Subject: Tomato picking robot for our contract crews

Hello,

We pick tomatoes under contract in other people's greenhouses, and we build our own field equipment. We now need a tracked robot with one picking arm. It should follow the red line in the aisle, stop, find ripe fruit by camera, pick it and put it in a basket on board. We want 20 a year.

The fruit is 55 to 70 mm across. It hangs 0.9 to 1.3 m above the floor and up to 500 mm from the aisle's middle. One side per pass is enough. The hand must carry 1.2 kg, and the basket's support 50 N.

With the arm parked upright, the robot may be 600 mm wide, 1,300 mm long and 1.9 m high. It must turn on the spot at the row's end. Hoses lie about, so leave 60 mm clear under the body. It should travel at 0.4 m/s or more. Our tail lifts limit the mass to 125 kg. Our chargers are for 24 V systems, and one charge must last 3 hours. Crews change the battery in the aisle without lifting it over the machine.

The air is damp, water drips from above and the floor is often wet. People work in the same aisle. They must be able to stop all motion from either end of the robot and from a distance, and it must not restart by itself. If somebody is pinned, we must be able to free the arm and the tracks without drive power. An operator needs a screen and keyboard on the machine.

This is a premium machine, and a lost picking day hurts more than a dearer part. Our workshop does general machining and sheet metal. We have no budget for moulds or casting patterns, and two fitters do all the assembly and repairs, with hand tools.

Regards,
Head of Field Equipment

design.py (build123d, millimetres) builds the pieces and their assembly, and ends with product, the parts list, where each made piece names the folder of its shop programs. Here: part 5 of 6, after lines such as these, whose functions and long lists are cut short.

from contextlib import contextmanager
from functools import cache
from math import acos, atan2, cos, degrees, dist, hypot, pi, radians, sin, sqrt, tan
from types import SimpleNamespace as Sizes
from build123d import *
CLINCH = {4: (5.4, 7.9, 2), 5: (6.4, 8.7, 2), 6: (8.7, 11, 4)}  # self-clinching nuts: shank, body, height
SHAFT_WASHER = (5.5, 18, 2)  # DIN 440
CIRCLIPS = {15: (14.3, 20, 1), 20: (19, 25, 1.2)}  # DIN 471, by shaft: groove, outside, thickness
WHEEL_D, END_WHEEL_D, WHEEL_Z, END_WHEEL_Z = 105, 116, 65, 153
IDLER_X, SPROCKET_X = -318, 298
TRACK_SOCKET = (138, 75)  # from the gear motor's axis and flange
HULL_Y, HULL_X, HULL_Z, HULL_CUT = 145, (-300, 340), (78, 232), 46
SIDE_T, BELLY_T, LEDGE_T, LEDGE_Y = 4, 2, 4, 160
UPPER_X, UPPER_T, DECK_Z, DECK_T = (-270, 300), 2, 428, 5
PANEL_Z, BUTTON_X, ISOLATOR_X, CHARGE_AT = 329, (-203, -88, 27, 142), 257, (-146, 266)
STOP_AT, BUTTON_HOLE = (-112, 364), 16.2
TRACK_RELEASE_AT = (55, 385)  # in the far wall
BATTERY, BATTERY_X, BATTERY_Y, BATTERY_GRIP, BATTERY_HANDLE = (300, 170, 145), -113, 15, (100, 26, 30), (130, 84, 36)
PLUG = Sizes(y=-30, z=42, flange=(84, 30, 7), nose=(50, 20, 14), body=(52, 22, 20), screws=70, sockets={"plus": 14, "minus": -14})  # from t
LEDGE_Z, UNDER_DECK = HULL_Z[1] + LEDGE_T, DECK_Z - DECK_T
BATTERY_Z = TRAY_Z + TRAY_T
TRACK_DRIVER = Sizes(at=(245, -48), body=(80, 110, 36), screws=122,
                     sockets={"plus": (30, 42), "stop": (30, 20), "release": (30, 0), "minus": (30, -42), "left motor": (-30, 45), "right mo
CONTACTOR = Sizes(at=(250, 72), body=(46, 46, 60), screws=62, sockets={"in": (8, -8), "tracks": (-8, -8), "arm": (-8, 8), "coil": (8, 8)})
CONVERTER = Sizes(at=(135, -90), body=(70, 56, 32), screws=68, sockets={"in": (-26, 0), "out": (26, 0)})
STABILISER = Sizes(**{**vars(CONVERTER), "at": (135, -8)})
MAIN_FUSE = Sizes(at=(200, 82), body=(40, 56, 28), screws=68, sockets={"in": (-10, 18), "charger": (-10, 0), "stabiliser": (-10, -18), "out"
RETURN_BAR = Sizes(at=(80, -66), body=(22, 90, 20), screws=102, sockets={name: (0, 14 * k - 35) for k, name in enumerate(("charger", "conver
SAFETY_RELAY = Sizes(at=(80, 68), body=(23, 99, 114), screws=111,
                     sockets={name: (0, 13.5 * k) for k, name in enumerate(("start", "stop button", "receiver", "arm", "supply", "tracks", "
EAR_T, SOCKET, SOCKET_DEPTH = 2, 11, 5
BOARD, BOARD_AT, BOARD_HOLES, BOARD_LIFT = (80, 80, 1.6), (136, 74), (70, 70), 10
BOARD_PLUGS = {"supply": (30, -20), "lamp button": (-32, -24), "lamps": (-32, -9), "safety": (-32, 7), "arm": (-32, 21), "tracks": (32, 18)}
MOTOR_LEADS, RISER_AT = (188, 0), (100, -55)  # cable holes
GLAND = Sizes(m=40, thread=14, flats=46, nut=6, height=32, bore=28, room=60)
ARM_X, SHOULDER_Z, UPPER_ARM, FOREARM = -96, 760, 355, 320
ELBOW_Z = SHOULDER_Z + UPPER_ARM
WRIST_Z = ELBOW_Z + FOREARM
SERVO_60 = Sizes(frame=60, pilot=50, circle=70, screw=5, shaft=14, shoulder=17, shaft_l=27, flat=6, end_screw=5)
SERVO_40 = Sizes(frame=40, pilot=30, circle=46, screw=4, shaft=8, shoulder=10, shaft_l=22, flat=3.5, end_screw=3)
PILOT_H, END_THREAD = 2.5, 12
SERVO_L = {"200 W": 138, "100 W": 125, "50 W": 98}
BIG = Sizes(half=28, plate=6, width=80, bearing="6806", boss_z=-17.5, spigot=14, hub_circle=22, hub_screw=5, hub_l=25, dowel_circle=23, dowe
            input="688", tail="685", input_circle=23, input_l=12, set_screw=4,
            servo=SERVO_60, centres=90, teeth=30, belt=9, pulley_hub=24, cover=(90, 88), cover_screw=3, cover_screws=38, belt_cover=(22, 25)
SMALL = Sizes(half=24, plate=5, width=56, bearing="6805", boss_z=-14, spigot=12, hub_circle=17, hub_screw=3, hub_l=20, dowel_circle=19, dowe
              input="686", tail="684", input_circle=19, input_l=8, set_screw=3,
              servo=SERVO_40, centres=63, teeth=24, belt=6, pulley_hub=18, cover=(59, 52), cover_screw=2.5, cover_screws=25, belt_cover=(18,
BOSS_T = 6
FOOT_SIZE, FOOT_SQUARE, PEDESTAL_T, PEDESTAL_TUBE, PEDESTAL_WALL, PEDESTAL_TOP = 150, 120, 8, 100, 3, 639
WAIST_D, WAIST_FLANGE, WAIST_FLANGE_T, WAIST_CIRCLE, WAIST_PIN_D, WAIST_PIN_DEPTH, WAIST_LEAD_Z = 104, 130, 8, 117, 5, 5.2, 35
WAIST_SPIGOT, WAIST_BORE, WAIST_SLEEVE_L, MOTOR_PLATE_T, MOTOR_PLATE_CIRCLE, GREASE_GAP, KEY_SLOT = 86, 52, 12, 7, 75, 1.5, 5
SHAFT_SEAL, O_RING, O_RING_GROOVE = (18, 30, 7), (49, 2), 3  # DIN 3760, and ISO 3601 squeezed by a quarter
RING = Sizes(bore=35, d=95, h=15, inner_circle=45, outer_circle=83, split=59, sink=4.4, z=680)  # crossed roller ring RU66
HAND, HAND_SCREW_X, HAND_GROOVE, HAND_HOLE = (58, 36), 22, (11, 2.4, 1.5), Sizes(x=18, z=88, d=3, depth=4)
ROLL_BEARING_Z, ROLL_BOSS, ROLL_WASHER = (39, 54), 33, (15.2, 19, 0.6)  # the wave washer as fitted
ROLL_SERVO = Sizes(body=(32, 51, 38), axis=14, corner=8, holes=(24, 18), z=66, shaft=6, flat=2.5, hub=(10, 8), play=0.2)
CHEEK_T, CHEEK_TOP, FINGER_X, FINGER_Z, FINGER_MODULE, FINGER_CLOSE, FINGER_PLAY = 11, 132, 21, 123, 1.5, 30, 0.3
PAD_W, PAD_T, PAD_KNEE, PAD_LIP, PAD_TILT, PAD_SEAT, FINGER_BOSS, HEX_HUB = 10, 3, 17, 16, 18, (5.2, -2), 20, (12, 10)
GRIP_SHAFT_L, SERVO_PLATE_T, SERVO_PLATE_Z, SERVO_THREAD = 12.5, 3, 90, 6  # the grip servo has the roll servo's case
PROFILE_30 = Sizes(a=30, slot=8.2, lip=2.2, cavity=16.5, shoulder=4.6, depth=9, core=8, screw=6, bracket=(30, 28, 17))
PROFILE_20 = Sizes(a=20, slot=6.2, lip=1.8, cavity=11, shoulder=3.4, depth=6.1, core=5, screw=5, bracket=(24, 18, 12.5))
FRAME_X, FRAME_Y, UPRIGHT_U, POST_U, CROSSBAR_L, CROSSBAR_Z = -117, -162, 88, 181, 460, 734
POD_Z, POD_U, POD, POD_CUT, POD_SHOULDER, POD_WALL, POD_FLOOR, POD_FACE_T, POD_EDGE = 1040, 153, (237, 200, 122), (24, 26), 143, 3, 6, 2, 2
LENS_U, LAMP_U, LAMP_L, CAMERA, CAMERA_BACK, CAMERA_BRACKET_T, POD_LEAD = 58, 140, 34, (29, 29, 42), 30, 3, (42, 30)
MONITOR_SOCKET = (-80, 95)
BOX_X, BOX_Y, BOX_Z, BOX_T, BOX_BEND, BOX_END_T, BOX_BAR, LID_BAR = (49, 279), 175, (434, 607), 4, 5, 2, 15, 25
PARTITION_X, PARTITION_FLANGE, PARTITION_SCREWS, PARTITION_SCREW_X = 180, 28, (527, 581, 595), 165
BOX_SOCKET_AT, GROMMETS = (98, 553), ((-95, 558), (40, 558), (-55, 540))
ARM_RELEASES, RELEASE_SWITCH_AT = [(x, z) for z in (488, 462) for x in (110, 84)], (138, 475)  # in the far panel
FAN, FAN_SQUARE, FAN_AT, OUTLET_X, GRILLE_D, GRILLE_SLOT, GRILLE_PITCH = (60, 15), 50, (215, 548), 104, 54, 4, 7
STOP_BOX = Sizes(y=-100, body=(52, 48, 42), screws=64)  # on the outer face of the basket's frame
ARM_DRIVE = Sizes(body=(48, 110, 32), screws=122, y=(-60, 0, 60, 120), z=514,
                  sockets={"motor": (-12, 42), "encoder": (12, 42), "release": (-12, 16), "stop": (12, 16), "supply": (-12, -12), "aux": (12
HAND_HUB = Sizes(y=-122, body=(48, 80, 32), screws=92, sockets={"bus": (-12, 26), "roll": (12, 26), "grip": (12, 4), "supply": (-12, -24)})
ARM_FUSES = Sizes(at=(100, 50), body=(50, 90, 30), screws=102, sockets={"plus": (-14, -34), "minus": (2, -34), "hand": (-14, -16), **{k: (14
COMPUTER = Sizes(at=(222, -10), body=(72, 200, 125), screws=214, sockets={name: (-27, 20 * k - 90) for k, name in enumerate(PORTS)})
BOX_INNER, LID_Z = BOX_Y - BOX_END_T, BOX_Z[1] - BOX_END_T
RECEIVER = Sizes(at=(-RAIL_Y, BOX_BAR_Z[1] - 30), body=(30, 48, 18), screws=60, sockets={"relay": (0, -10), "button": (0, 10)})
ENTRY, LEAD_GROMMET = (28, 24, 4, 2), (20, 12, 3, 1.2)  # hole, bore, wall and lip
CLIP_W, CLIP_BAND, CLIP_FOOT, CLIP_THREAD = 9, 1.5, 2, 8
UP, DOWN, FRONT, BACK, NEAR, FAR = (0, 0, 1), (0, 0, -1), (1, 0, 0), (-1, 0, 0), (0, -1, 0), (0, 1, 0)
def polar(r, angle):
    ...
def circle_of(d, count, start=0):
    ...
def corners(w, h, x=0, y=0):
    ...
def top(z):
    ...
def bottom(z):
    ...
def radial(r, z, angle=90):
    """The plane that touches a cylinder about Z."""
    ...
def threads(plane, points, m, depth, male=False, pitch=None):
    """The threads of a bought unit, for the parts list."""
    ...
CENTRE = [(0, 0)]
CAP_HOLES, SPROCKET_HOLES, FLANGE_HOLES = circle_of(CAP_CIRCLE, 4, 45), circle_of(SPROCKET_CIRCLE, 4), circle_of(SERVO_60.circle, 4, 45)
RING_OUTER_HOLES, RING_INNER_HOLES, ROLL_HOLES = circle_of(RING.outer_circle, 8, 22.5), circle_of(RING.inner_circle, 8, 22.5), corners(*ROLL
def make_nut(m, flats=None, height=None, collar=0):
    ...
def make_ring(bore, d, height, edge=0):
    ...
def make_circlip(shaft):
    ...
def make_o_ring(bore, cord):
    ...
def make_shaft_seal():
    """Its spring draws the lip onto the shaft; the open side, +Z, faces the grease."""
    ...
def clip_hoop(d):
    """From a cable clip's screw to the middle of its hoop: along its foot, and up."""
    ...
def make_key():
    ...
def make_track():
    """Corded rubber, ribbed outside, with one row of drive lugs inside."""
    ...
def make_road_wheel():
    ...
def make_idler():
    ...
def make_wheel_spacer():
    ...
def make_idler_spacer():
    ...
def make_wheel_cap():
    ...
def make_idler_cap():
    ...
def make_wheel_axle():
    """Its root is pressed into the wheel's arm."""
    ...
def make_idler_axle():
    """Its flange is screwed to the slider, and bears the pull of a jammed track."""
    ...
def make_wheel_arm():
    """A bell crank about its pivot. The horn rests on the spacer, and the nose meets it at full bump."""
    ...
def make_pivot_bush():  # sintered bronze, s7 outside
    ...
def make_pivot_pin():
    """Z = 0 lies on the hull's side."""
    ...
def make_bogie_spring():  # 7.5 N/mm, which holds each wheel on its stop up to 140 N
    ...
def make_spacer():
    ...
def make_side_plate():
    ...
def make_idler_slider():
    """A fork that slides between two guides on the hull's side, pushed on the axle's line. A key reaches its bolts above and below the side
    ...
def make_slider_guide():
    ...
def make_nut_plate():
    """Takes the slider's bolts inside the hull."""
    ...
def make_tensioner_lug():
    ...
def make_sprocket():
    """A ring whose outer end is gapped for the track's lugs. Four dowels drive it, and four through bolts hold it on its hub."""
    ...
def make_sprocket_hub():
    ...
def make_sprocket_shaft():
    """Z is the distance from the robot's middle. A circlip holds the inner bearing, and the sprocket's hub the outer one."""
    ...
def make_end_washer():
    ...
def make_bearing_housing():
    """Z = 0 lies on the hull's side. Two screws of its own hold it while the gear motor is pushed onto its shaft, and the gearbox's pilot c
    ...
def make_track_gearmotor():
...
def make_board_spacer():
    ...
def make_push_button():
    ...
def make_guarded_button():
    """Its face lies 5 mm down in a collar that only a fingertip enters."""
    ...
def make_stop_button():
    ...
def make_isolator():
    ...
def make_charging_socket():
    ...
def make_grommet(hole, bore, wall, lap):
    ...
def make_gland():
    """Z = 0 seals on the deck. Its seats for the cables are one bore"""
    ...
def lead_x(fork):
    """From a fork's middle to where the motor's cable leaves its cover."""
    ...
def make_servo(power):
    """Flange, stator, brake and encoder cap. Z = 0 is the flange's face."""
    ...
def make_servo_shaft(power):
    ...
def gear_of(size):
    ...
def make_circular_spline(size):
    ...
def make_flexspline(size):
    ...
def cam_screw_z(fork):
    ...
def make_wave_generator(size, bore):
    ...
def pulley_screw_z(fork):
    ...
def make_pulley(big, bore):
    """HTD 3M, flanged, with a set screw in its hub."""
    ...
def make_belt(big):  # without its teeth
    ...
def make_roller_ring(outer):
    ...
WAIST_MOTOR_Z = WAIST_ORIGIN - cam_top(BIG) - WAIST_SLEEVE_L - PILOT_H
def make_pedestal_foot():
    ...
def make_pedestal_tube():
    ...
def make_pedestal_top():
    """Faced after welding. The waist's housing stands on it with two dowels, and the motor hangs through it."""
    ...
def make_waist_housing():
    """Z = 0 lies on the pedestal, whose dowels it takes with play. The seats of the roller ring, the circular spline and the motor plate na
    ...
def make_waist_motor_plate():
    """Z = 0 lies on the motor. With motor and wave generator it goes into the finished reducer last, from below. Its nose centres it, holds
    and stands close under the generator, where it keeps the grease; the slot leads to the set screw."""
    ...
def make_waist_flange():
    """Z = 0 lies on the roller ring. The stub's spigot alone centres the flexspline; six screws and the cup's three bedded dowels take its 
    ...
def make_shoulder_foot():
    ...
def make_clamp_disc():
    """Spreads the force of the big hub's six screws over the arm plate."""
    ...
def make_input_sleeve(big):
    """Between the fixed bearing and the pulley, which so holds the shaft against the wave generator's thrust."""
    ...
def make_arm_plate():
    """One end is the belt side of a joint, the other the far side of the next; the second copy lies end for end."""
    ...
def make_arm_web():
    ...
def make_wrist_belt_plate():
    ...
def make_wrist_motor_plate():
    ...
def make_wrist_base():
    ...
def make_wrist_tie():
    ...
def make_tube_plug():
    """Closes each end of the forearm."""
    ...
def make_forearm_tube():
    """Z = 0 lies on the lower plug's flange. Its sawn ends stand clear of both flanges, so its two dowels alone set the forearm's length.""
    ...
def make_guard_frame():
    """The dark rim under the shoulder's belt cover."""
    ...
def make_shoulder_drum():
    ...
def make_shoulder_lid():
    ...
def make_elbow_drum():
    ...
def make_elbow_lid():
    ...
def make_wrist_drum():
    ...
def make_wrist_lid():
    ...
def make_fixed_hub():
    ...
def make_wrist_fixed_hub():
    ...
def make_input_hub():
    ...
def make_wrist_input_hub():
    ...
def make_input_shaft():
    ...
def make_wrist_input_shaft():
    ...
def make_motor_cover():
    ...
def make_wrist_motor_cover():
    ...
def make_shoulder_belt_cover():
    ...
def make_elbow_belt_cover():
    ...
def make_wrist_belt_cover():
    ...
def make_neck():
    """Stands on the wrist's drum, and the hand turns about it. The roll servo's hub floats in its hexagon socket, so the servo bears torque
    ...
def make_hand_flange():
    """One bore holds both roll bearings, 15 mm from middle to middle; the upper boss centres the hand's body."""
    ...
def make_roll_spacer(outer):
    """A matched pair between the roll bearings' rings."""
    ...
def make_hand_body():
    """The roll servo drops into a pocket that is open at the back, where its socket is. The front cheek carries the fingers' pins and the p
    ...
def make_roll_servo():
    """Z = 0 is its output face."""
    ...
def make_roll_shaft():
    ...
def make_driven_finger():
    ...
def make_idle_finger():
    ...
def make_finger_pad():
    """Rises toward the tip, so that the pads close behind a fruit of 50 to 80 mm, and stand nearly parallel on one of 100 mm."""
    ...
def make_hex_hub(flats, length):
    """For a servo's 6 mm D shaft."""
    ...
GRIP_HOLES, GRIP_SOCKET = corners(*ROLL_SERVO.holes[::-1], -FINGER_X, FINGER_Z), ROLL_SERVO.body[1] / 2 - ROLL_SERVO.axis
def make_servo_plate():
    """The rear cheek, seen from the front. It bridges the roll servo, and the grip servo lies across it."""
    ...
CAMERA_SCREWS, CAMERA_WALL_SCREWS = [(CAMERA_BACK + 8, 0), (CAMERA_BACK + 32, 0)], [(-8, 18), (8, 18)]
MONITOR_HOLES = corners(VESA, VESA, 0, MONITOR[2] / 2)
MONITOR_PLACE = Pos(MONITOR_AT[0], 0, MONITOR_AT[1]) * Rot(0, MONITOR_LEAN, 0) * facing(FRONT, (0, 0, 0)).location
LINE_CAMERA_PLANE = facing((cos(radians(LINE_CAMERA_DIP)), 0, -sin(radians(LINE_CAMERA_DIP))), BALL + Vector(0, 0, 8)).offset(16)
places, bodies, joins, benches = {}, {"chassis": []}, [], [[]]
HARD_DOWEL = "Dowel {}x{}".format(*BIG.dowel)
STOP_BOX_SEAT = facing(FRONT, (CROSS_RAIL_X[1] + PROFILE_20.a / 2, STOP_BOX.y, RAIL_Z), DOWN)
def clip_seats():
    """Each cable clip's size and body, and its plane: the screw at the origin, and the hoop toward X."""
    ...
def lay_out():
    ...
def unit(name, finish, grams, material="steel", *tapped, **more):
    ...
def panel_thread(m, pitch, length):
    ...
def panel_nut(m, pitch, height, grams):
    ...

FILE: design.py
def bought():
    parts = {
        "Track": unit("rubber track 90 x 20 x 83, corded, with centre lugs", "#2a2a2a rubber", 1800, "rubber NR"),
        "Track gearmotor": unit(TRACK_UNIT, "black paint", 3000, "steel", threads(top(0), FLANGE_HOLES, 5, 12)),
        "Track gearmotor output": unit(TRACK_UNIT, "steel", 150),
        "Pivot bush": unit("flanged bronze bush 16x20x20", "bronze", 25, "sintered bronze"),
        "Key 6x6x25": unit("parallel key DIN 6885 A 6x6x25", "steel", 7),
        "Battery": unit("slide-in LiFePO4 battery 25.6 V 40 Ah with protection (BMS), thermistor, grips and a finger-safe socket", "#20304a plastic", 9500, "ABS"),
        "Battery plug": unit("floating drawer connector, two poles, 75 A", "black plastic", 70, "PBT", threads(top(0), PLUG_SCREWS, 4, -PLUG.flange[2])),
        "Return bar": unit("covered bus bar 100 A, six studs", "black plastic", 90, "PA6"),
        "Safety relay": unit("safety relay 24 V 2 W, two channels, monitored start and contactor feedback", "#e0c020 plastic", 190, "PC"),
        "Track driver": unit("dual brushless servo driver 24 V 2 x 30 A, CANopen, safe torque off, brake outputs with release input", "black anodised", 450, "aluminium"),
        "Contactor": unit("DC contactor 24 V 100 A with mirror contact and coil suppressor", "black plastic", 200, "PA6"),
        "Converter": unit("DC converter 18-36 V to 12 V 10 A", "aluminium", 250, "aluminium"),
        "Stabiliser": unit("buck-boost DC converter 18-36 V to 24 V 5 A, regulated to 2 %", "aluminium", 250, "aluminium"),
        "Main fuse": unit("fuse holder with a 40 A main fuse, a 15 A charging fuse and two 10 A control fuses, 32 V", "black plastic", 80, "PA6"),
        "Board spacer": unit("hexagon spacer M3x10, male and female", "brass", 2, "brass", threads(top(0), CENTRE, 3, 5, True), threads(top(BOARD_LIFT), CENTRE, 3, 7)),
        "Push button": unit("metal push button 16 mm, latching, 24 V 3 A", "stainless steel", 18, "steel", panel_thread(16, 1, 16)),
        "Momentary button": unit("metal push button 16 mm, momentary, 24 V 3 A", "stainless steel", 18, "steel", panel_thread(16, 1, 16)),
        "Guarded button": unit("metal push button 16 mm, momentary, sunk in a guard collar, IP65, 24 V 3 A", "stainless steel", 24, "steel", panel_thread(16, 1, 16)),
        "Turning switch": unit("turning switch 16 mm without a key, latching, IP65, 24 V 3 A", "stainless steel", 25, "steel", panel_thread(16, 1, 16)),
        "Button nut": panel_nut(16, 1, 3, 3),
        "Stop button": unit("emergency stop button 22 mm, two break contacts, 24 V 3 A", "#c81e28 plastic", 45, "PA6", panel_thread(22, 1.5, 14)),
        "Stop button nut": panel_nut(22, 1.5, 5, 6),
        "Stop box": unit("emergency stop button in a box, IP65, two break contacts, 24 V 3 A", "#c81e28 plastic", 90, "PA6"),
        "Isolator": unit("battery isolator switch 24 V 100 A", "#c81e28 plastic", 90, "PA6", threads(top(-UPPER_T), ISOLATOR_SCREWS, 3, 5)),
        "Charging socket": unit("charging socket 30 V 15 A with cap", "#2d64c8 plastic", 25, "PA6", threads(top(-UPPER_T), CHARGE_SCREWS, 3, 5)),
        "Roller ring outer": unit(ROLLER_RING, "steel", 430),
        "Roller ring inner": unit(ROLLER_RING, "steel", 190, "steel", threads(top(RING.h), RING_INNER_HOLES, 4, RING.h)),
        "Input pulley": unit("timing pulley HTD 3M, 30 teeth, bore 8", "aluminium", 25, "aluminium", pulley_thread(BIG, 8)),
        "Motor pulley": unit("timing pulley HTD 3M, 30 teeth, bore 14", "aluminium", 20, "aluminium", pulley_thread(BIG, 14)),
        "Wrist input pulley": unit("timing pulley HTD 3M, 24 teeth, bore 6", "aluminium", 12, "aluminium", pulley_thread(SMALL, 6)),
        "Wrist motor pulley": unit("timing pulley HTD 3M, 24 teeth, bore 8", "aluminium", 11, "aluminium", pulley_thread(SMALL, 8)),
        "Belt": unit("timing belt HTD 270-3M-9", "black rubber", 6, "rubber CR"),
        "Wrist belt": unit("timing belt HTD 198-3M-6", "black rubber", 3, "rubber CR"),
        "Roll servo": unit(ROLL_UNIT, "black anodised", 110, "aluminium", threads(bottom(0), ROLL_HOLES, 2.5, SERVO_THREAD)),
        "Roll servo shaft": unit(ROLL_UNIT, "steel", 4),
        "Grip servo": unit(GRIP_UNIT, "black anodised", 110, "aluminium", threads(bottom(0), ROLL_HOLES, 2.5, SERVO_THREAD)),
        "Grip servo shaft": unit(GRIP_UNIT, "steel", 4),
        "Camera": unit("colour camera 1384 x 1032, USB 3, 5 V 3 W, with lens", "black anodised", 130, "aluminium", threads(bottom(0), CAMERA_SCREWS, 3, 6)),
        "Lamp": unit("LED spot lamp 12 V 3 W, panel mounting", "aluminium", 55, "aluminium", panel_thread(30, 1.5, LAMP_L)),
        "Lamp nut": panel_nut(30, 1.5, 5, 12),
        "Monitor": unit("monitor 15 inch 12 V 12 W, VESA 75, IP65 with its plug", "#262628 plastic", 1700, "ABS", threads(top(0), MONITOR_HOLES, 4, 8)),
        "Ball head": unit("camera ball head with M6 stud", "dark grey paint", 60, "aluminium", threads(LINE_CAMERA_PLANE.offset(7), CENTRE, 6, 7, True)),
        "Line camera": unit("bullet camera 12 V 2 W", "black paint", 80, "aluminium", threads(bottom(0), CENTRE, 6, 9)),
        "Box foot": unit("spacer 5.3 x 20 x 6", "black anodised", 5, "aluminium"),
        "Computer": unit("industrial computer 12 V 45 W with CAN", "dark grey paint", 1500, "aluminium"),
        "Arm drive": unit("servo drive 24 V 10 A, 30 A peak, CANopen, safe torque off, brake output with release input", "black anodised", 180, "aluminium"),
        "Arm fuses": unit("blade fuse block 32 V 100 A with return bar and cover; fuses 2 x 20 A and 3 x 10 A", "black plastic", 120, "PA6"),
        "Hand hub": unit("power hub for bus servos, 24 V in, 12 V 8 A out, RS-485", "black anodised", 120, "aluminium"),
        "Cable gland": unit("split cable gland M40 for several cables, IP65", "black plastic", 45, "PA6", panel_thread(GLAND.m, 1.5, GLAND.thread)),
        "Gland nut": panel_nut(GLAND.m, 1.5, GLAND.nut, 28),
        "Box socket": unit("antenna socket, panel mounting", "dark grey paint", 12, "brass", panel_thread(12, 1, 18)),
        "Socket nut": panel_nut(12, 1, 3, 2),
        "Fan": unit("fan 60 x 15, 12 V 2 W", "black plastic", 30, "PBT", threads(top(0), corners(FAN_SQUARE, FAN_SQUARE), 4, -FAN[1])),
        "Cable entry": unit("split grommet for several cables, with strain relief, 28 hole", "black rubber", 4, "rubber EPDM"),  # its seats for the cables are one bore
        "Grommet": unit("split grommet with strain relief, 20 hole", "black rubber", 2, "rubber EPDM"),
        "Battery pad": unit("foam rubber pad 100 x 40 x 12, self-adhesive", "black rubber", 6, "foam"),
        "Gasket stop": unit("spacer ring 5.3 x 10 x 2", "aluminium", 0.3, "aluminium"),
        "Filter mat": unit("open-cell filter mat 58 x 8, class G3", "dark grey rubber", 1, "foam"),
        "Shaft seal": unit("radial shaft seal DIN 3760 A 18 x 30 x 7", "black rubber", 6, "rubber NBR"),
        "O-ring": {"bought": "ORING {}x{}".format(*O_RING), "material": "rubber NBR"},
        HARD_DOWEL: unit("hardened dowel pin ISO 8734 4 x 12", "steel", 1.2),
        **{f"Circlip {shaft}": unit(f"circlip DIN 471 {shaft}x{t}", "blackened steel", t**3, "spring steel") for shaft, (_, _, t) in CIRCLIPS.items()},
        "Wave washer": unit("wave spring washer 15.2 x 19, 1.5 high when free, 60 N at 0.6", "blackened steel", 0.3, "spring steel"),
        "Outer roll spacer": unit("spacer ring 25 x 28 x 8", "aluminium", 3, "aluminium"),
        "Inner roll spacer": unit("spacer ring 15 x 18 x 8", "aluminium", 2, "aluminium"),
        "Roll hub": unit("hexagon hub 10 x 8 for a 6 mm D shaft", "steel", 4),
        "Waist sleeve": unit("spacer sleeve 14 x 18 x 12, hardened and ground", "steel", 9),
        "Shaft washer": unit("wide washer DIN 440, 5.5 x 18 x 2", "zinc steel", 4),
        "Input sleeve": unit("spacer sleeve 8 x 10 x 6", "steel", 1),
        "Wrist input sleeve": unit("spacer sleeve 6 x 8 x 5", "steel", 1),
        "Hex hub": unit("hexagon hub 12 x 10 for a 6 mm D shaft", "steel", 8),
        "Stop receiver": unit("radio stop receiver 24 V 1 W, two break contacts that also open when the signal fails, with its hand transmitter", "#e0a020 plastic", 40, "ABS"),
        "Keyboard": unit("sealed wireless keyboard, IP65", "#38383e plastic", 420, "ABS"),
        "Basket": unit("slatted basket 215 x 300 x 75", "white plastic", 220, "PP"),
        "Tomato": unit("tomato, 70 mm", "#d42020 plastic", 180, "fruit", prop=True),
        **{f"Lock nut M{m}": {"bought": f"ISO7040 M{m}"} for m in (5, 6, 10, 12)},
        **{f"Cable clip {d}": unit(f"lined cable clip {d} mm, for M4", "black plastic", 2, "PA6") for d, *_ in clip_seats().values()},
        "Washer M5": unit("large washer ISO 7093, 5.3 x 15 x 1.2", "zinc steel", 1),
        "Washer M6": {"bought": "ISO7089 M6"},
        "Washer M8": unit("heavy washer DIN 7349, 8.4 x 21 x 4", "blackened steel", 9),
        "Washer M10": unit("hardened spacing washer 10.2 x 18 x 4", "blackened steel", 5.5),
        **{f"Clinch nut M{m}": {"bought": f"CLINCH M{m}"} for m in CLINCH},
    }
    for p, m in ((PROFILE_30, 6), (PROFILE_20, 5), (PROFILE_20, 4)):
        parts[f"Slot nut M{m}"] = unit(f"slot nut M{m} for a {round(p.slot)} mm slot", "zinc steel", p.a**3 / 4000, "steel", threads(top(-0.6), CENTRE, m, p.depth * 0.82 - 0.6))
    for p in (PROFILE_30, PROFILE_20):
        parts[f"Corner bracket {p.a}"] = unit(f"corner bracket for {p.a} mm profile", "aluminium", p.a * 0.7, "aluminium")
    for power, grams in (("200 W", 1250), ("100 W", 950), ("50 W", 480)):
        s = SERVO_40 if power == "50 W" else SERVO_60
        name = f"brushless servo motor 24 V {power} 3000 rpm, {s.frame} frame, with spring brake and absolute encoder, IP65 with its plugs"
        parts[f"Servo {power}"] = unit(name, "black paint", grams, "steel", threads(top(0), circle_of(s.circle, 4, 45), s.screw, 10))
        parts[f"Servo {power} shaft"] = unit(name, "steel", s.shaft**2 / 3, "steel", threads(top(s.shaft_l), CENTRE, s.end_screw, END_THREAD))
    for joint, size, ratio, bore, grams in (("Waist", 20, 100, 14, 280), ("Shoulder", 20, 120, 8, 280), ("Elbow", 17, 100, 8, 170), ("Wrist", 14, 100, 6, 90)):
        name, g = f"strain wave reducer set, size {size}, {ratio}:1", gear_of(size)
        hub = g.fork.pulley_hub / 2
        parts[f"{joint} circular spline"] = unit(name, "steel", 0.35 * grams)
        parts[f"{joint} flexspline"] = unit(name, "steel", 0.2 * grams, "steel", threads(bottom(g.fork.boss_z), circle_of(g.fork.hub_circle, 6), g.fork.hub_screw, BOSS_T))
        parts[f"{joint} wave generator"] = unit(name, "steel", 0.45 * grams, "steel", threads(radial(hub, cam_screw_z(g.fork)), CENTRE, g.fork.set_screw, hub - bore / 2))
    standards = {"Cap": "ISO4762", "Hex": "ISO4017", "Button": "ISO7380", "Sunk": "ISO10642", "Set": "ISO4026", "Tapping": "TAPPING", "Nut": "ISO4032", "Dowel": "ISO2338", "E-clip": "DIN6799"}
    for name in places:
        kind, *_, size = name.split() * 2
        if kind == "Bearing" and size == "ring":
            number = name.split()[1]
            parts[name] = unit("sealed ball bearing 6806-2RS 30x42x7", "steel", 13) if number == "6806" else {"bought": f"BEARING {number}"}
        elif name not in parts and kind in standards and size[-1].isdigit():
            bright = kind == "Button" and size not in ("M8x16", "M5x10", "M5x8", "M4x8")
            parts[name] = {"bought": f"{standards[kind]} {size.removeprefix('ST')}", **({"finish": "stainless steel"} if bright else {})}
    return parts


def pulley_thread(fork, bore):
    return threads(radial(fork.pulley_hub / 2, pulley_screw_z(fork)), CENTRE, fork.set_screw, (fork.pulley_hub - bore) / 2)


TRACK_UNIT = "brushless servo gear motor 24 V 250 W, right-angle planetary 40:1, hollow shaft 20, with spring brake and encoder"
ROLL_UNIT = "bus servo 12 V 30 W, 6 N m at stall, 45 rpm, with a multiturn absolute encoder on its output, IP65 with its plug"
GRIP_UNIT = "bus servo 12 V 30 W, 6 N m at stall, 45 rpm, with current control, IP65 with its plug"
ROLLER_RING = "crossed roller bearing RU66UU 35x95x15, sealed"


# ================================================================ cables
# Leads end in keyed plugs, or in covered ring terminals on the isolator, the contactor, the fuse holders and the return bar; only the hand's inline plugs are drawn
# Red leads are plus
# Rails
#   Battery, 25.6 V (29.2 V full): plug, 40 A fuse, isolator, contactor, in 10 mm2 cores. The charging socket has its own 15 A fuse, on the battery's side of the isolator.
#   Drive rail, 24 V, behind the contactor, in 10 mm2 cores: the track driver (2 x 12 A, 30 A peak), and the fuse block in the box (28 A in all). The tracks stand while the arm picks.
#   From the fuse block, each arm drive has its own lead of 2 x 2.5 mm2: waist and shoulder on 20 A fuses; elbow, wrist and the hand's 12 V hub on 10 A.
#   Two control feeds from the isolator, each through a 10 A fuse in the main holder, in 1.5 mm2. They stay live in a stop, and the charger feeds them if the battery is flat.
#     Logic rail: the converter, 12 V 10 A, for computer, monitor, fan and cameras.
#     Regulated rail: the stabiliser, 24 V within 2 % from 18 to 36 V, 5 A (3 A drawn), for the power board, which divides it in three.
#       Stop rail, 2 A fuse: safety relay, contactor coil, radio receiver, and 5 V 1 A for the drives' bus.
#       Brake rail, 3 A fuse: the drives' logic, the encoders and the six brakes.
#       Lamp rail, 1 A fuse: the Lamps button, then the board's 12 V 1 A converter (0.5 A drawn).
# Loads
#   Track motors, with brakes and encoders: track driver, one hybrid cable each through the hull's top.
#   Waist, shoulder, elbow and wrist servos: arm drives 1 to 4. Each has a black cable with its three phases and its brake pair, and a grey, screened lead from its encoder to the drive's encoder socket.
#   The drives' bus lead passes CAN, the brake rail and safe torque off from each arm drive to the next.
#   Roll and grip servos: the hand's hub, one pale lead each, with an IP65 inline plug beside the wrist; the hub has the computer's serial port.
#   Cameras: computer, one USB cable to each pod. Lamps: power board, one 12 V lead of 2 x 0.5 mm2 to each pod. Line camera, monitor, fan and antenna: computer.
#   Both stop buttons, on the rear wall and at the basket's end, and the radio receiver: in series in each of the safety relay's two channels.
#   The relay drops the contactor and the drives' safe torque off, so all eight drives are cut and the brakes close.
#   Start, a momentary button: the safety relay's monitored reset, through the contactor's mirror contact. Releasing a stop button starts nothing.
#   Lamps, a latching button: in the lamp rail. Arm and tracks, latching buttons: enable inputs of the track driver, passed on by CAN.
#   Brake release, guarded buttons, one for each arm drive and one for the tracks: while held they put the brake rail on that brake, without drive power.
#   The arm's four get that rail through the turning switch beside them, and are dead until it is turned.
def cable(d, finish, *route):
    """A route of points; a body's name among them holds for the points that follow."""
    body, points = "chassis", []
    for item in route:
        if isinstance(item, str):
            body = item
        else:
            points.append((body, Vector(*item)))
    ways = [(b - a).normalized() for (_, a), (_, b) in zip(points, points[1:])]
    ways = [ways[0], *[(a + b).normalized() for a, b in zip(ways, ways[1:])], ways[-1]]
    return {"d": d, "finish": finish, "through": [[body, tuple(point), tuple(way)] for (body, point), way in zip(points, ways)]}


def socket_of(item, name, rise_by=None, dx=0, dy=0):
    """The floor of a socket on the hull's units, or a point that far over the unit."""
    x, y = item.sockets[name]
    return item.at[0] + x + dx, item.at[1] + y + dy, LEDGE_Z + item.body[2] + (rise_by or -SOCKET_DEPTH)


def plugged(item, name, rise_by=30, dx=0, dy=0):
    return [socket_of(item, name, height, dx, dy) for height in (None, rise_by)]


def on_board(plug, rise_by=0, dy=0):
    """In a header on the power board, or that far over it."""
    return BOARD_AT[0] + BOARD_PLUGS[plug][0], BOARD_AT[1] + BOARD_PLUGS[plug][1] + dy, LEDGE_Z + BOARD_LIFT + BOARD[2] + SOCKET_DEPTH + rise_by


def arch(d, finish, start, end, height):
    """Up from one terminal and down onto another."""
    return cable(d, finish, start, (*start[:2], height - 25), ((start[0] + end[0]) / 2, (start[1] + end[1]) / 2, height), (*end[:2], height - 25), end)


RISER = ("arm plus", "aux", "12 V", "track bus", "arm minus", "stop", "receiver", "front lamp", "rear lamp")


def riser(name):
    """Up through the deck's gland, the lamps' leads in the middle."""
    dx, dy = [*circle_of(GLAND.bore - 9, len(RISER) - 2, 140), *circle_of(4, 2)][RISER.index(name)]
    return [(RISER_AT[0] + dx, RISER_AT[1] + dy, DECK_Z + z) for z in (-GLAND.thread - 8, 0, GLAND.height + 6)]


def on_partition(unit, y, name, stand):
    (across, up), face = unit.sockets[name], PARTITION_X - unit.body[2]
    return [(x, y - across, ARM_DRIVE.z + up) for x in (face + SOCKET_DEPTH, face - stand)]


def on_drive(k, name, stand=12):
    """Out of a socket of an arm drive."""
    return on_partition(ARM_DRIVE, ARM_DRIVE.y[k], name, stand)


def on_hub(name, stand=12):
    return on_partition(HAND_HUB, HAND_HUB.y, name, stand)


def on_floor(unit, name, rise_by=18):
    """Up out of a socket of a unit on the box's floor."""
    (x, y), face = unit.sockets[name], BOX_Z[0] + BOX_T + unit.body[2]
    return [(unit.at[0] + x, unit.at[1] + y, face + z) for z in (-SOCKET_DEPTH, rise_by)]


def on_computer(name):
    """Out of a port, and over the drives' wall."""
    port = on_floor(COMPUTER, name, 10)
    return [*port, *[(x, port[0][1], z) for x, z in ((PARTITION_X - 4, LID_Z - 11), (PARTITION_X - 34, LID_Z - 11))]]


def through_grommet(k, dy, dz):
    y, z = GROMMETS[k]
    return [(x, y + dy, z + dz) for x in (BOX_X[0] + 14, BOX_X[0] - 10)]


def from_computer(name, dy, dz):
    port = on_computer(name)
    return [*port, (102, (port[0][1] + GROMMETS[0][0] + dy) / 2, 580 + dz), *through_grommet(0, dy, dz)]


def on_receiver(name):
    return [(BOX_X[0] - RECEIVER.body[2] - x, RECEIVER.at[0], RECEIVER.at[1] + RECEIVER.sockets[name][1]) for x in (-SOCKET_DEPTH, 12)]


def clipped(name, toward, d=0, k=0, count=1):
    """Into a clip and out of it, as the k-th of several cables of diameter d."""
    size, body, seat = clip_seats()[name]
    (x, z), (dx, dz) = clip_hoop(size), polar((size - d) / 2 * (count > 1), 360 * k / count)
    ends = [tuple(seat.from_local_coords((x + dx, y, z + dz))) for y in (-CLIP_W, 0, CLIP_W)]
    return [body, *(ends if seat.y_dir.dot(Vector(toward)) > 0 else ends[::-1])]


def shifted(points, dx=0, dy=0, dz=0):
    """Points about the waist's axis, for one cable of a bundle."""
    return [p if isinstance(p, str) else (ARM_X + p[0] + dx, p[1] + dy, p[2] + dz) for p in points]


def into_motor(fork, side, z):
    """Through the slot in a motor's cover."""
    return [(ARM_X + side * lead_x(fork), y, z) for y in (fork.cover[0] / 2 + 7, fork.servo.frame / 2 - SOCKET_DEPTH)]


RED, BLACK, GREY, PALE = "red rubber", "black rubber", "#8c8c8c rubber", "#d8d8d4 rubber"


def hull_wiring():
    back = BATTERY_X + PLUG_SEAT.origin.X + PLUG.body[2]
    pole = lambda name: [(back + x, BATTERY_Y + PLUG.y + PLUG.sockets[name], BATTERY_Z + PLUG.z) for x in (-SOCKET_DEPTH, 4)]
    switch = lambda dx, dz: [(ISOLATOR_X + dx, y - HULL_Y, PANEL_Z + dz) for y in (42, 60)]
    charger = lambda dx: [(CHARGE_AT[0] + dx, 28 - HULL_Y, CHARGE_AT[1]), (CHARGE_AT[0] + dx, 38 - HULL_Y, CHARGE_AT[1] + 2), (CHARGE_AT[0] + 30 + dx, -96, 290 + dx)]
    button = lambda x, y: [(x, 28 - HULL_Y, PANEL_Z), (x, 38 - HULL_Y, PANEL_Z), (x + 25, y, PANEL_Z + 2)]
    motor = lambda s: [(SPROCKET_X - TRACK_SOCKET[0], s * (HULL_Y - SIDE_T - TRACK_SOCKET[1]), END_WHEEL_Z + SERVO_60.frame / 2 + z) for z in (12, -SOCKET_DEPTH)]
    relay = lambda name: plugged(SAFETY_RELAY, name, 12)
    release = [(TRACK_RELEASE_AT[0], HULL_Y - y, TRACK_RELEASE_AT[1]) for y in (28, 40)]
    return [
        cable(7, RED, *pole("plus"), (105, 12, 305), (155, 75, 325), *plugged(MAIN_FUSE, "in", 35)[::-1]),
        cable(7, BLACK, *pole("minus"), *plugged(RETURN_BAR, "battery", 16)[::-1]),
        cable(7, RED, *plugged(MAIN_FUSE, "out", 40), (225, 10, 336), *switch(-8, 7)[::-1]),
        cable(7, RED, *switch(8, 7), (275, -10, 345), *plugged(CONTACTOR, "in")[::-1]),
        cable(7, RED, *switch(0, -8), (240, -20, 348), (218, 60, 345), *plugged(MAIN_FUSE, "switched", 45)[::-1]),
        arch(7, RED, socket_of(CONTACTOR, "tracks"), socket_of(TRACK_DRIVER, "plus"), 338),
        arch(7, BLACK, socket_of(RETURN_BAR, "tracks"), socket_of(TRACK_DRIVER, "minus"), 360),
        cable(7, RED, *plugged(CONTACTOR, "arm", 45), (180, 30, 385), (106, -38, 384), *riser("arm plus"), (88, -28, 502), (86, 2, 506), *on_floor(ARM_FUSES, "plus")[::-1]),
        cable(7, BLACK, *plugged(RETURN_BAR, "arm", 50), (102, -58, 365), *riser("arm minus"), (107, -32, 502), (103, 2, 506), *on_floor(ARM_FUSES, "minus")[::-1]),
        *[arch(3, colour, socket_of(source, name), socket_of(load, "in", None, 0, dy), height)
          for name, load, heights in (("stabiliser", STABILISER, (312, 300)), ("converter", CONVERTER, (352, 300)))
          for colour, source, dy, height in zip((RED, BLACK), (MAIN_FUSE, RETURN_BAR), (2.5, -2.5), heights)],
        *[arch(3, colour, socket_of(STABILISER, "out", None, dx), on_board("supply", 0, -dx), 303 - dx) for colour, dx in ((RED, 2.5), (BLACK, -2.5))],
        cable(3, BLACK, *button(BUTTON_X[1], -86), (40, -86, 352), (72, -30, 346), (98, 30, 310), on_board("lamp button", 25), on_board("lamp button")),
        arch(4, BLACK, on_board("tracks"), socket_of(TRACK_DRIVER, "aux"), 318),
        arch(4, BLACK, on_board("safety"), socket_of(SAFETY_RELAY, "supply"), 382),
        cable(4, BLACK, on_board("arm"), on_board("arm", 70), (104, 0, 372), *riser("aux"), (100, -66, 492), *on_drive(0, "aux")[::-1]),
        arch(4, BLACK, socket_of(SAFETY_RELAY, "contactor"), socket_of(CONTACTOR, "coil"), 388),
        cable(4, BLACK, *relay("tracks"), (150, 60, 398), (250, -15, 372), *plugged(TRACK_DRIVER, "stop", 45)[::-1]),
        cable(4, BLACK, *relay("arm"), (92, 10, 388), (104, -38, 390), *riser("stop"), (114, -60, 512), *on_drive(0, "stop")[::-1]),
        cable(5, BLACK, *relay("receiver"), (84, 10, 382), (94, -36, 386), *riser("receiver"), (88, -72, 528), *through_grommet(0, -6, -5), (22, -112, 550), (10, -136, 549), *on_receiver("relay")[::-1]),
        cable(5, BLACK, (UPPER_X[0] + 45, *STOP_AT), (UPPER_X[0] + 70, *STOP_AT), (20, -105, 368), (62, -60, 378), (72, 20, 382), *relay("stop button")[::-1]),
        cable(3, BLACK, *button(BUTTON_X[0], -92), (30, -90, 345), (62, -50, 366), (74, 14, 374), *relay("start")[::-1]),
        cable(3, BLACK, *release, (110, 60, 396), (245, -35, 380), *plugged(TRACK_DRIVER, "release", 45)[::-1]),
        cable(4, BLACK, *charger(-3), (40, -98, 290), *plugged(RETURN_BAR, "charger", 18)[::-1]),
        cable(4, RED, *charger(3), (50, -94, 296), (110, -20, 330), (165, 66, 335), *plugged(MAIN_FUSE, "charger", 40)[::-1]),
        *[cable(3, BLACK, *button(x, 4 * k - 90), (max(x + 50, 60), 4 * k - 90, PANEL_Z + 6), socket_of(TRACK_DRIVER, "buttons", 50, dx - 14, dy), *plugged(TRACK_DRIVER, "buttons", 20, dx, dy)[::-1])
          for k, (x, (dx, dy)) in enumerate(zip(BUTTON_X[2:], corners(4, 4)), 1)],
        *[cable(8, BLACK, *plugged(TRACK_DRIVER, f"{side} motor", 22), (MOTOR_LEADS[0] + 4, 5 * s, 285), (MOTOR_LEADS[0], 5 * s, 245), (MOTOR_LEADS[0], 5 * s, 222), (175, 35 * s, 208), *motor(s))
          for s, side in ((-1, "right"), (1, "left"))],
        cable(5, BLACK, *plugged(CONVERTER, "out", 40), (112, -70, 370), *riser("12 V"), (108, -62, 560), *on_computer("12 V")[::-1]),
        cable(4, BLACK, *plugged(TRACK_DRIVER, "bus", 40), (125, -60, 378), *riser("track bus"), (112, -46, 560), *on_computer("track bus")[::-1]),
    ]


def box_wiring():
    monitor = [tuple((MONITOR_PLACE * Pos(*MONITOR_SOCKET, z)).position) for z in (22, -SOCKET_DEPTH)]
    arm_drives, fan, (switch_x, switch_z) = range(len(ARM_DRIVE.y)), on_floor(COMPUTER, "fan", 10), RELEASE_SWITCH_AT
    terminal = lambda x, z: [(x, BOX_Y - y, z) for y in (28, 37)]  # on a button's back
    chain = [(x, z - 3) for x, z in (RELEASE_SWITCH_AT, *ARM_RELEASES[:2], *ARM_RELEASES[:1:-1])]  # from the turning switch round the four releases

    def fused(name, socket):
        fuse = on_floor(ARM_FUSES, name)
        return cable(8, BLACK, *fuse, (fuse[0][0] + 2, (fuse[0][1] + socket[0][1]) / 2, 514), *socket[::-1])

    return [
        *[fused(k, on_drive(k, "supply", 8)) for k in arm_drives],
        fused("hand", on_hub("supply", 8)),
        *[cable(5, BLACK, *on_drive(k, "bus out", 12), *on_drive(k + 1, "bus in", 12)[::-1]) for k in arm_drives[:-1]],
        *[cable(3, BLACK, *terminal(x, z + 3), (x - 8, BOX_Y - 54, z + 34), (122, ARM_DRIVE.y[k] + 22, 532), *on_drive(k, "release")[::-1]) for k, (x, z) in enumerate(ARM_RELEASES[::-1])],
        cable(2.5, RED, *on_drive(arm_drives[-1], "aux", 10), (switch_x - 2, 118, 488), *terminal(switch_x, switch_z + 3)[::-1]),
        *[cable(2.5, RED, *terminal(*a), ((a[0] + b[0]) / 2, BOX_Y - 45, (a[1] + b[1]) / 2), *terminal(*b)[::-1]) for a, b in zip(chain, chain[1:])],
        cable(4, BLACK, *on_computer("arm bus"), (122, 30, 572), (122, -84, 530), (128, -80, 480), *on_drive(0, "bus in", 8)[::-1]),
        cable(4, BLACK, *on_computer("hand"), (126, 0, 586), (126, -96, 572), *on_hub("bus")[::-1]),
        cable(3, BLACK, *fan, (fan[0][0], 105, 574), (190, 135, 535), (190, BOX_INNER - FAN[1], FAN_AT[1] - 23)),
        cable(3, BLACK, (BOX_SOCKET_AT[0], 18 - BOX_Y, BOX_SOCKET_AT[1]), (BOX_SOCKET_AT[0], -145, 556), (116, -112, 586), *on_computer("antenna")[::-1]),
        cable(6, BLACK, *from_computer("monitor", 0, -6), (12, -112, 520), (-20, -122, 455), (-150, -120, 436), (-270, -90, 480), *monitor),
        cable(3, BLACK, *from_computer("line camera", 7, -2), (25, -72, 490), (32, 10, 440), (36, 70, 432), (38, 165, 431), *clipped("deck 1", FRONT, 3, 0, 2), *clipped("deck 2", FRONT, 3, 0, 2), (280, 186, 431), (298, 165, 431), (305, 90, 433), (335, 25, 455), (372, 24, 478), (384, 16, 479)),
    ]


def pod_wiring(way, end):
    """The camera's cable and the lamp's lead run side by side along the crossbar, up behind the post and through the pod's floor."""
    at = lambda u: FRAME_X + way * (POD_U + u)
    x, y, z, face = at(POD_LEAD[0]), FRAME_Y + POD_LEAD[1], POD_Z + POD[2] / 2, FRAME_Y + POD[1] / 2
    back, post = face - POD_FACE_T - CAMERA_BACK - CAMERA[2], (FRAME_X + way * POST_U, FRAME_Y + PROFILE_30.a / 2 + 6)

    def run(d, k):
        aside = lambda points, dx=0, dy=0, dz=0: [(px + k * dx, py + k * dy, pz + k * dz) for px, py, pz in points]
        if way > 0:
            crossbar = [*aside([(15, -96, 590), (60, -122, 650), (76, -136, 700)], 7), *clipped("front post", UP, d, k, 2), *aside([(70, -141, 790)], 6)]
        else:
            crossbar = [*aside([(15, -104, 590), (48, -120, 655), (46, -132, 718), (30, -140, 742)], -7), *clipped("crossbar, front", BACK, d, k, 2), *clipped("crossbar, rear", BACK, d, k, 2),
                        *aside([(-235, -140, 748)], dz=-6), *aside([(-274, -141, 772), (post[0] + 6, -141, 815)], -6, dz=-3)]
        return [*crossbar, *aside([(*post, 850), (*post, POD_Z - 70), (x - 2 * way, y, POD_Z - 12), (x - 2 * way, y, POD_Z + 20)], 5.5 * way)]

    feed = [on_board("lamps", height, 3.5 * way) for height in (0, 70)]
    return [
        cable(7, BLACK, *from_computer(f"{end} pod", 4 * way, 4), *run(7, 0), (at(LENS_U - 6), y - 18, z - 16), (at(LENS_U), back - 14, z), (at(LENS_U), back + SOCKET_DEPTH, z)),
        cable(3.5, BLACK, *feed, (RISER_AT[0] + 10 + 2 * way, -10, 366), *riser(f"{end} lamp"), (RISER_AT[0] - 2 + 2 * way, -62, 530), (84, GROMMETS[0][0] + 8 + 9.5 * way, 558), *through_grommet(0, 9.5 * way, 2), *run(3.5, 1),
              (at(LAMP_U - 50), y + 4, z - 14), (at(LAMP_U), face - LAMP_L - 15, z), (at(LAMP_U), face - LAMP_L, z)),
    ]


def stop_wiring():
    """From the receiver round the box's far side, and along the basket's frame to the stop box."""
    socket = [tuple(STOP_BOX_SEAT.from_local_coords((STOP_BOX.body[1] / 2 + x, 0, STOP_BOX.body[2] / 2))) for x in (10, -SOCKET_DEPTH)]
    x, y, z = socket[0]
    return cable(5, BLACK, *on_receiver("button"), (4, -128, 540), (8, -70, 470), (22, 10, 440), (27, 70, 433), (29, 160, 432), (42, 186, 434), *clipped("deck 1", FRONT, 5, 1, 2), *clipped("deck 2", FRONT, 5, 1, 2),
                 (266, 184, 456), (269, 183, 530), (286, 179, 554), (310, 167, 558), *clipped("rail 1", FRONT), *clipped("rail 2", FRONT), (600, 164, 552), (621, 140, 551), *clipped("cross rail", NEAR),
                 (x - 18, 0, 550), (x - 6, y + 45, z - 4), (x, y + 16, z - 13), *socket)


THIN_LEADS = ("shoulder", "elbow", "roll", "grip", "wrist", "waist")  # all but the last go up the arm

def arm_wiring():
    """Between the clips on its two sides, each joint has a free loop that is long enough for its whole range."""
    big, small = lead_x(BIG), lead_x(SMALL)
    shoulder_motor, elbow_motor, tail = SHOULDER_Z + BIG.centres, ELBOW_Z - BIG.centres, WAIST_MOTOR_Z - SERVO_L["200 W"]
    hole_z = DECK_Z + PEDESTAL_T + WAIST_LEAD_Z

    def thick(k, d):
        waist = shifted([(116, 52, 535), (108, 70, 485), (98, 98, 462), (88, 116, 500), (88, 104, 560), (94, 62, 620), (76, 26, 672)], 7 * (1 - k), 3 * k)
        shoulder = shifted([(62, 8, 745), (62, -10, 772), "shoulder", (60, 14, 790), (56, 52, 808)], 7 * k)
        return [*on_drive(1 + k, "motor"), *through_grommet(1, *((0, -6), (6, -2), (3, 5))[k]), *waist, *clipped("turret, thick", UP, d, k, 3), *shoulder]

    def far_web(k, d):
        return [*shifted([(40, 58, 846), (12, 48, 866)], 0, 7 * k), *clipped("far web, low", UP, d, k, 2), *clipped("far web, high", UP, d, k, 2)]

    def thin(name, socket):
        """Out of the box, and over the waist and the shoulder."""
        k, count = THIN_LEADS.index(name), len(THIN_LEADS) - 1
        across = circle_of(6.5, count)[k]
        waist = shifted([(110, -76, 520), (84, -98, 475), (44, -100, 456), (18, -96, 500), (48, -82, 570), (84, -50, 622), (72, -22, 672)], *across)
        shoulder = shifted([(54, -44, 738), (28, -84, 730), "shoulder", (-8, -88, 758), (-22, -60, 798)], 0, *across)
        return [*socket, *out_of_box(name), *waist, *clipped("turret, thin", UP, 3.5, k, count), *shoulder]

    def out_of_box(name):
        return through_grommet(2, *circle_of(9, len(THIN_LEADS))[THIN_LEADS.index(name)])

    def near_web(k):
        return [*shifted([(-21, -46, 848)], 3.5 * (k - 2)), *clipped("near web, low", UP, 3.5, k, 4), *clipped("near web, high", UP, 3.5, k, 4)]

    def forearm(k):
        """Over the elbow, and up to the wrist's base."""
        return [*near_web(2 + k), *shifted([(-26, -62, 1030), (-44, -114, 1068), "elbow", (-52, -118, 1130), (-22, -56, 1160)], -4 * k), *clipped("forearm, thin", UP, 3.5, k, 3),
                *shifted([(-7, -24, 1240), (-1, -26, 1300)], 4 * k), *clipped("wrist base", UP, 3.5, k, 3)]

    motors = [
        cable(7, BLACK, *on_drive(0, "motor"), *through_grommet(1, -6, -4), *shifted([(108, 12, 510), (84, 2, hole_z + 3), (62, 2, hole_z), (30, 2, hole_z), (6, 0, hole_z + 8), (0, 0, tail + SOCKET_DEPTH)])),
        cable(7, BLACK, *thick(0, 7), *shifted([(big, 72, 834)]), *into_motor(BIG, 1, shoulder_motor)),
        cable(7, BLACK, *thick(1, 7), *far_web(0, 7), *shifted([(-36, 66, 1010), (-big + 6, 76, 1022)]), *into_motor(BIG, -1, elbow_motor)),
        cable(6, BLACK, *thick(2, 6), *far_web(1, 6), *shifted([(-32, 52, 1030), (-66, 48, 1066), (-84, 30, 1112), "elbow", (-64, 18, 1148), (-32, 11, 1166)]), *clipped("forearm, thick", UP),
              *shifted([(-16, 20, 1240), (-20, 22, 1290), (-small, 52, 1335), (-small, 54, 1362)]), *into_motor(SMALL, -1, WRIST_Z - SMALL.centres)),
    ]
    encoder_y, waist_z, wrist_z = SOCKET_DEPTH - SERVO_60.frame / 2, WAIST_MOTOR_Z - BIG.half, WRIST_Z - SMALL.centres
    into_encoder = lambda z: shifted([(-2, -42, z), (0, encoder_y, z)])
    encoders = [
        cable(3.5, GREY, *on_drive(0, "encoder"), *out_of_box("waist"), *shifted([(106, -30, 505), (84, -6, hole_z + 3), (62, -3.5, hole_z), (38, -3.5, hole_z), (16, -26, hole_z + 4), (2, -40, tail + 15),
                                                                                   (0, -42, waist_z - 30), (0, -39, waist_z - 5), (0, -32, waist_z), (0, encoder_y, waist_z)])),
        cable(3.5, GREY, *thin("shoulder", on_drive(1, "encoder")), *shifted([(-14, -52, 832)]), *into_encoder(shoulder_motor)),
        cable(3.5, GREY, *thin("elbow", on_drive(2, "encoder")), *near_web(1), *shifted([(-14, -54, 1014)]), *into_encoder(elbow_motor)),
        cable(3.5, GREY, *thin("wrist", on_drive(3, "encoder")), *forearm(2), *shifted([(2, -32, wrist_z - 6), (0, -23, wrist_z), (0, SOCKET_DEPTH - SERVO_40.frame / 2, wrist_z)])),
    ]
    tail_y, grip_y = ROLL_SERVO.body[1] - ROLL_SERVO.axis, HAND[1] / 2 + SERVO_PLATE_T + ROLL_SERVO.body[2]
    roll_z, grip_x = ROLL_SERVO.z + ROLL_SERVO.body[2] / 3, GRIP_SOCKET - FINGER_X
    hand_leads = (  # the hub's socket, the loop round the wrist, the clip, and the way to the servo; heights over the wrist's axis
        ("roll", [(-10, -48, -59), (-30, -88, -39), (-54, -122, -13), (-72, -118, 21), "roll", (-70, -82, 49), (-54, -40, 63), (-36, -12, 64)], "hand, low",
         [(-30, 40, 68), (-14, tail_y + 18, roll_z - 2), (0, tail_y + 10, roll_z), (0, tail_y - SOCKET_DEPTH, roll_z)]),
        ("grip", [(-6, -48, -55), (-22, -92, -32), (-42, -128, 0), (-54, -124, 42), "roll", (-56, -86, 74), (-48, -38, 92), (-35, -12, 94)], "hand, high",
         [(-33, 40, 96), (-28, grip_y + 8, 100), (grip_x - 7, grip_y + 20, FINGER_Z - 9), (grip_x, grip_y + 10, FINGER_Z), (grip_x, grip_y - SOCKET_DEPTH, FINGER_Z)]),
    )
    hand = [
        cable(3.5, PALE, *thin(name, on_hub(name)), *forearm(k), *shifted(loop, 0, 0, WRIST_Z), *clipped(clip, FAR), *shifted(end, 0, 0, WRIST_Z))
        for k, (name, loop, clip, end) in enumerate(hand_leads)
    ]
    beside_wrist = [cable(8, colour, "elbow", *shifted(loop[:4], 0, 0, WRIST_Z)) for colour, (_, loop, _, _) in zip((PALE, BLACK), hand_leads)]
    inline_plugs = [{**run, "through": run["through"][1:3]} for run in beside_wrist]  # a thicker stretch of each lead
    return motors + encoders + hand + inline_plugs


def wiring():
    return [*hull_wiring(), *box_wiring(), stop_wiring(), *pod_wiring(1, "front"), *pod_wiring(-1, "rear"), *arm_wiring()]


if __name__ == "__main__":
    lay_out()
    assembly = Compound(children=[
        places["Belly"][0] * make_belly(),  # Belly-1
        *[at * make_hull_side() for at in places["Hull side"]],  # Hull side
        *[at * make_tensioner_lug() for at in places["Tensioner lug"]],  # Tensioner lug
        *[at * make_slider_guide() for at in places["Slider guide"]],  # Slider guide
        *[at * make_nut_plate() for at in places["Nut plate"]],  # Nut plate
        *[at * make_jacking_bar() for at in places["Jacking bar"]],  # Jacking bar
        *[at * make_top_lug() for at in places["Top lug"]],  # Top lug
        *[at * make_idler_slider() for at in places["Idler slider"]],  # Idler slider
        *[at * make_idler_axle() for at in places["Idler axle"]],  # Idler axle
        *[at * make_pivot_pin() for at in places["Pivot pin"]],  # Pivot pin
        *[at * make_spacer() for at in places["Spacer"]],  # Spacer
        *[at * make_bearing_housing() for at in places["Bearing housing"]],  # Bearing housing
        *[at * make_sprocket_shaft() for at in places["Sprocket shaft"]],  # Sprocket shaft
        *[at * make_circlip(20) for at in places["Circlip 20"]],  # Circlip 20
        *[at * make_key() for at in places["Key 6x6x25"]],  # Key 6x6x25
        *[at * make_track_gearmotor() for at in places["Track gearmotor"]],  # Track gearmotor
        *[at * make_track_output() for at in places["Track gearmotor output"]],  # Track gearmotor output
        *[at * make_sprocket() for at in places["Sprocket"]],  # Sprocket
        *[at * make_sprocket_hub() for at in places["Sprocket hub"]],  # Sprocket hub
        *[at * make_end_washer() for at in places["End washer"]],  # End washer
        *[at * make_wheel_arm() for at in places["Wheel arm"]],  # Wheel arm
        *[at * make_pivot_bush() for at in places["Pivot bush"]],  # Pivot bush
        *[at * make_wheel_axle() for at in places["Wheel axle"]],  # Wheel axle
        *[at * make_bogie_spring() for at in places["Bogie spring"]],  # Bogie spring
        *[at * make_road_wheel() for at in places["Road wheel"]],  # Road wheel
        *[at * make_wheel_spacer() for at in places["Wheel spacer"]],  # Wheel spacer
        *[at * make_wheel_cap() for at in places["Wheel cap"]],  # Wheel cap
        *[at * make_idler() for at in places["Idler"]],  # Idler
        *[at * make_idler_spacer() for at in places["Idler spacer"]],  # Idler spacer
        *[at * make_idler_cap() for at in places["Idler cap"]],  # Idler cap
        *[at * make_track() for at in places["Track"]],  # Track
        *[at * make_side_plate() for at in places["Side plate"]],  # Side plate
        places["Hull top"][0] * make_hull_top(),  # Hull top-1
        *[at * make_upstand() for at in places["Upstand"]],  # Upstand
        *[at * make_sill() for at in places["Sill"]],  # Sill
        *[at * make_tray_bar() for at in places["Tray bar"]],  # Tray bar
        places["Battery tray"][0] * make_battery_tray(),  # Battery tray-1
        places["Battery plug"][0] * make_battery_plug(),  # Battery plug-1
        *[at * make_grommet(*ENTRY) for at in places["Cable entry"]],  # Cable entry
        places["Track driver"][0] * make_track_driver(),  # Track driver-1
        places["Contactor"][0] * make_contactor(),  # Contactor-1
        places["Converter"][0] * make_converter(),  # Converter-1
        places["Stabiliser"][0] * make_converter(),  # Stabiliser-1
        places["Main fuse"][0] * make_main_fuse(),  # Main fuse-1
        places["Return bar"][0] * make_return_bar(),  # Return bar-1
        places["Safety relay"][0] * make_safety_relay(),  # Safety relay-1
        *[at * make_board_spacer() for at in places["Board spacer"]],  # Board spacer
        places["Power board"][0] * make_power_board(),  # Power board-1
        places["Upper hull"][0] * make_upper_hull(),  # Upper hull-1
        *[at * make_deck_beam() for at in places["Deck beam"]],  # Deck beam
        places["Rear wall"][0] * make_rear_wall(),  # Rear wall-1
        places["Front wall"][0] * make_front_wall(),  # Front wall-1
        places["Momentary button"][0] * make_push_button(),  # Momentary button-1
        *[at * make_guarded_button() for at in places["Guarded button"]],  # Guarded button
        *[at * make_nut(16, 19, 3) for at in places["Button nut"]],  # Button nut
        *[at * make_push_button() for at in places["Push button"]],  # Push button
        places["Stop button"][0] * make_stop_button(),  # Stop button-1
        places["Stop button nut"][0] * make_nut(22, 27, 5),  # Stop button nut-1
        places["Isolator"][0] * make_isolator(),  # Isolator-1
        places["Charging socket"][0] * make_charging_socket(),  # Charging socket-1
        places["Deck"][0] * make_deck(),  # Deck-1
        places["Cable gland"][0] * make_gland(),  # Cable gland-1
        places["Gland nut"][0] * make_nut(GLAND.m, GLAND.flats, GLAND.nut),  # Gland nut-1
        places["Pedestal foot"][0] * make_pedestal_foot(),  # Pedestal foot-1
        places["Pedestal tube"][0] * make_pedestal_tube(),  # Pedestal tube-1
        places["Pedestal top"][0] * make_pedestal_top(),  # Pedestal top-1
        *[at * make_grommet(*LEAD_GROMMET) for at in places["Grommet"]],  # Grommet
        *[at * make_servo("200 W") for at in places["Servo 200 W"]],  # Servo 200 W
        *[at * make_servo_shaft("200 W") for at in places["Servo 200 W shaft"]],  # Servo 200 W shaft
        places["Waist sleeve"][0] * make_ring(SERVO_60.shaft + 0.1, SERVO_60.shaft + 4, WAIST_SLEEVE_L),  # Waist sleeve-1
        places["Waist wave generator"][0] * make_wave_generator(20, 14),  # Waist wave generator-1
        places["Shaft washer"][0] * make_ring(*SHAFT_WASHER),  # Shaft washer-1
        places["Waist housing"][0] * make_waist_housing(),  # Waist housing-1
        places["Waist motor plate"][0] * make_waist_motor_plate(),  # Waist motor plate-1
        places["Shaft seal"][0] * make_shaft_seal(),  # Shaft seal-1
        places["O-ring"][0] * make_o_ring(*O_RING),  # O-ring-1
        places["Waist circular spline"][0] * make_circular_spline(20),  # Waist circular spline-1
        places["Waist flexspline"][0] * make_flexspline(20),  # Waist flexspline-1
        places["Roller ring outer"][0] * make_roller_ring(True),  # Roller ring outer-1
        places["Roller ring inner"][0] * make_roller_ring(False),  # Roller ring inner-1
        places["Waist flange"][0] * make_waist_flange(),  # Waist flange-1
        places["Shoulder drum"][0] * make_shoulder_drum(),  # Shoulder drum-1
        *[at * make_fixed_hub() for at in places["Fixed hub"]],  # Fixed hub
        *[at * make_clamp_disc() for at in places["Clamp disc"]],  # Clamp disc
        places["Shoulder flexspline"][0] * make_flexspline(20),  # Shoulder flexspline-1
        places["Shoulder circular spline"][0] * make_circular_spline(20),  # Shoulder circular spline-1
        places["Shoulder lid"][0] * make_shoulder_lid(),  # Shoulder lid-1
        *[at * make_input_hub() for at in places["Input hub"]],  # Input hub
        *[at * make_input_shaft() for at in places["Input shaft"]],  # Input shaft
        places["Shoulder wave generator"][0] * make_wave_generator(20, 8),  # Shoulder wave generator-1
        places["Shoulder foot"][0] * make_shoulder_foot(),  # Shoulder foot-1
        *[at * make_arm_plate() for at in places["Arm plate"]],  # Arm plate
        *[at * make_arm_web() for at in places["Arm web"]],  # Arm web
        places["Elbow drum"][0] * make_elbow_drum(),  # Elbow drum-1
        places["Elbow flexspline"][0] * make_flexspline(17),  # Elbow flexspline-1
        places["Elbow circular spline"][0] * make_circular_spline(17),  # Elbow circular spline-1
        places["Elbow lid"][0] * make_elbow_lid(),  # Elbow lid-1
        places["Elbow wave generator"][0] * make_wave_generator(17, 8),  # Elbow wave generator-1
        *[at * make_tube_plug() for at in places["Tube plug"]],  # Tube plug
        *[at * make_input_sleeve(True) for at in places["Input sleeve"]],  # Input sleeve
        *[at * make_pulley(True, 8) for at in places["Input pulley"]],  # Input pulley
        *[at * make_pulley(True, 14) for at in places["Motor pulley"]],  # Motor pulley
        *[at * make_belt(True) for at in places["Belt"]],  # Belt
        places["Guard frame"][0] * make_guard_frame(),  # Guard frame-1
        places["Shoulder belt cover"][0] * make_shoulder_belt_cover(),  # Shoulder belt cover-1
        *[at * make_motor_cover() for at in places["Motor cover"]],  # Motor cover
        places["Servo 100 W"][0] * make_servo("100 W"),  # Servo 100 W-1
        places["Servo 100 W shaft"][0] * make_servo_shaft("100 W"),  # Servo 100 W shaft-1
        places["Elbow belt cover"][0] * make_elbow_belt_cover(),  # Elbow belt cover-1
        places["Forearm tube"][0] * make_forearm_tube(),  # Forearm tube-1
        places["Wrist base"][0] * make_wrist_base(),  # Wrist base-1
        places["Wrist belt plate"][0] * make_wrist_belt_plate(),  # Wrist belt plate-1
        *[at * make_wrist_tie() for at in places["Wrist tie"]],  # Wrist tie
        places["Wrist drum"][0] * make_wrist_drum(),  # Wrist drum-1
        places["Wrist fixed hub"][0] * make_wrist_fixed_hub(),  # Wrist fixed hub-1
        places["Wrist flexspline"][0] * make_flexspline(14),  # Wrist flexspline-1
        places["Wrist circular spline"][0] * make_circular_spline(14),  # Wrist circular spline-1
        places["Wrist lid"][0] * make_wrist_lid(),  # Wrist lid-1
        places["Wrist input hub"][0] * make_wrist_input_hub(),  # Wrist input hub-1
        places["Wrist input shaft"][0] * make_wrist_input_shaft(),  # Wrist input shaft-1
        places["Wrist wave generator"][0] * make_wave_generator(14, 6),  # Wrist wave generator-1
        places["Neck"][0] * make_neck(),  # Neck-1
        places["Wrist motor plate"][0] * make_wrist_motor_plate(),  # Wrist motor plate-1
        places["Servo 50 W"][0] * make_servo("50 W"),  # Servo 50 W-1
        places["Servo 50 W shaft"][0] * make_servo_shaft("50 W"),  # Servo 50 W shaft-1
        places["Wrist input sleeve"][0] * make_input_sleeve(False),  # Wrist input sleeve-1
        places["Wrist input pulley"][0] * make_pulley(False, 6),  # Wrist input pulley-1
        places["Wrist motor pulley"][0] * make_pulley(False, 8),  # Wrist motor pulley-1
        places["Wrist belt"][0] * make_belt(False),  # Wrist belt-1
        places["Wrist belt cover"][0] * make_wrist_belt_cover(),  # Wrist belt cover-1
        places["Wrist motor cover"][0] * make_wrist_motor_cover(),  # Wrist motor cover-1
        places["Hand flange"][0] * make_hand_flange(),  # Hand flange-1
        places["Outer roll spacer"][0] * make_roll_spacer(True),  # Outer roll spacer-1
        places["Inner roll spacer"][0] * make_roll_spacer(False),  # Inner roll spacer-1
        places["Wave washer"][0] * make_ring(*ROLL_WASHER),  # Wave washer-1
        places["Circlip 15"][0] * make_circlip(15),  # Circlip 15-1
        places["Roll hub"][0] * make_hex_hub(*ROLL_SERVO.hub),  # Roll hub-1
        places["Hand body"][0] * make_hand_body(),  # Hand body-1
        places["Roll servo"][0] * make_roll_servo(),  # Roll servo-1
        places["Roll servo shaft"][0] * make_roll_shaft(),  # Roll servo shaft-1
        places["Idle finger"][0] * make_idle_finger(),  # Idle finger-1
        *[at * make_finger_pad() for at in places["Finger pad"]],  # Finger pad
        places["Driven finger"][0] * make_driven_finger(),  # Driven finger-1
        places["Hex hub"][0] * make_hex_hub(*HEX_HUB),  # Hex hub-1
        places["Servo plate"][0] * make_servo_plate(),  # Servo plate-1
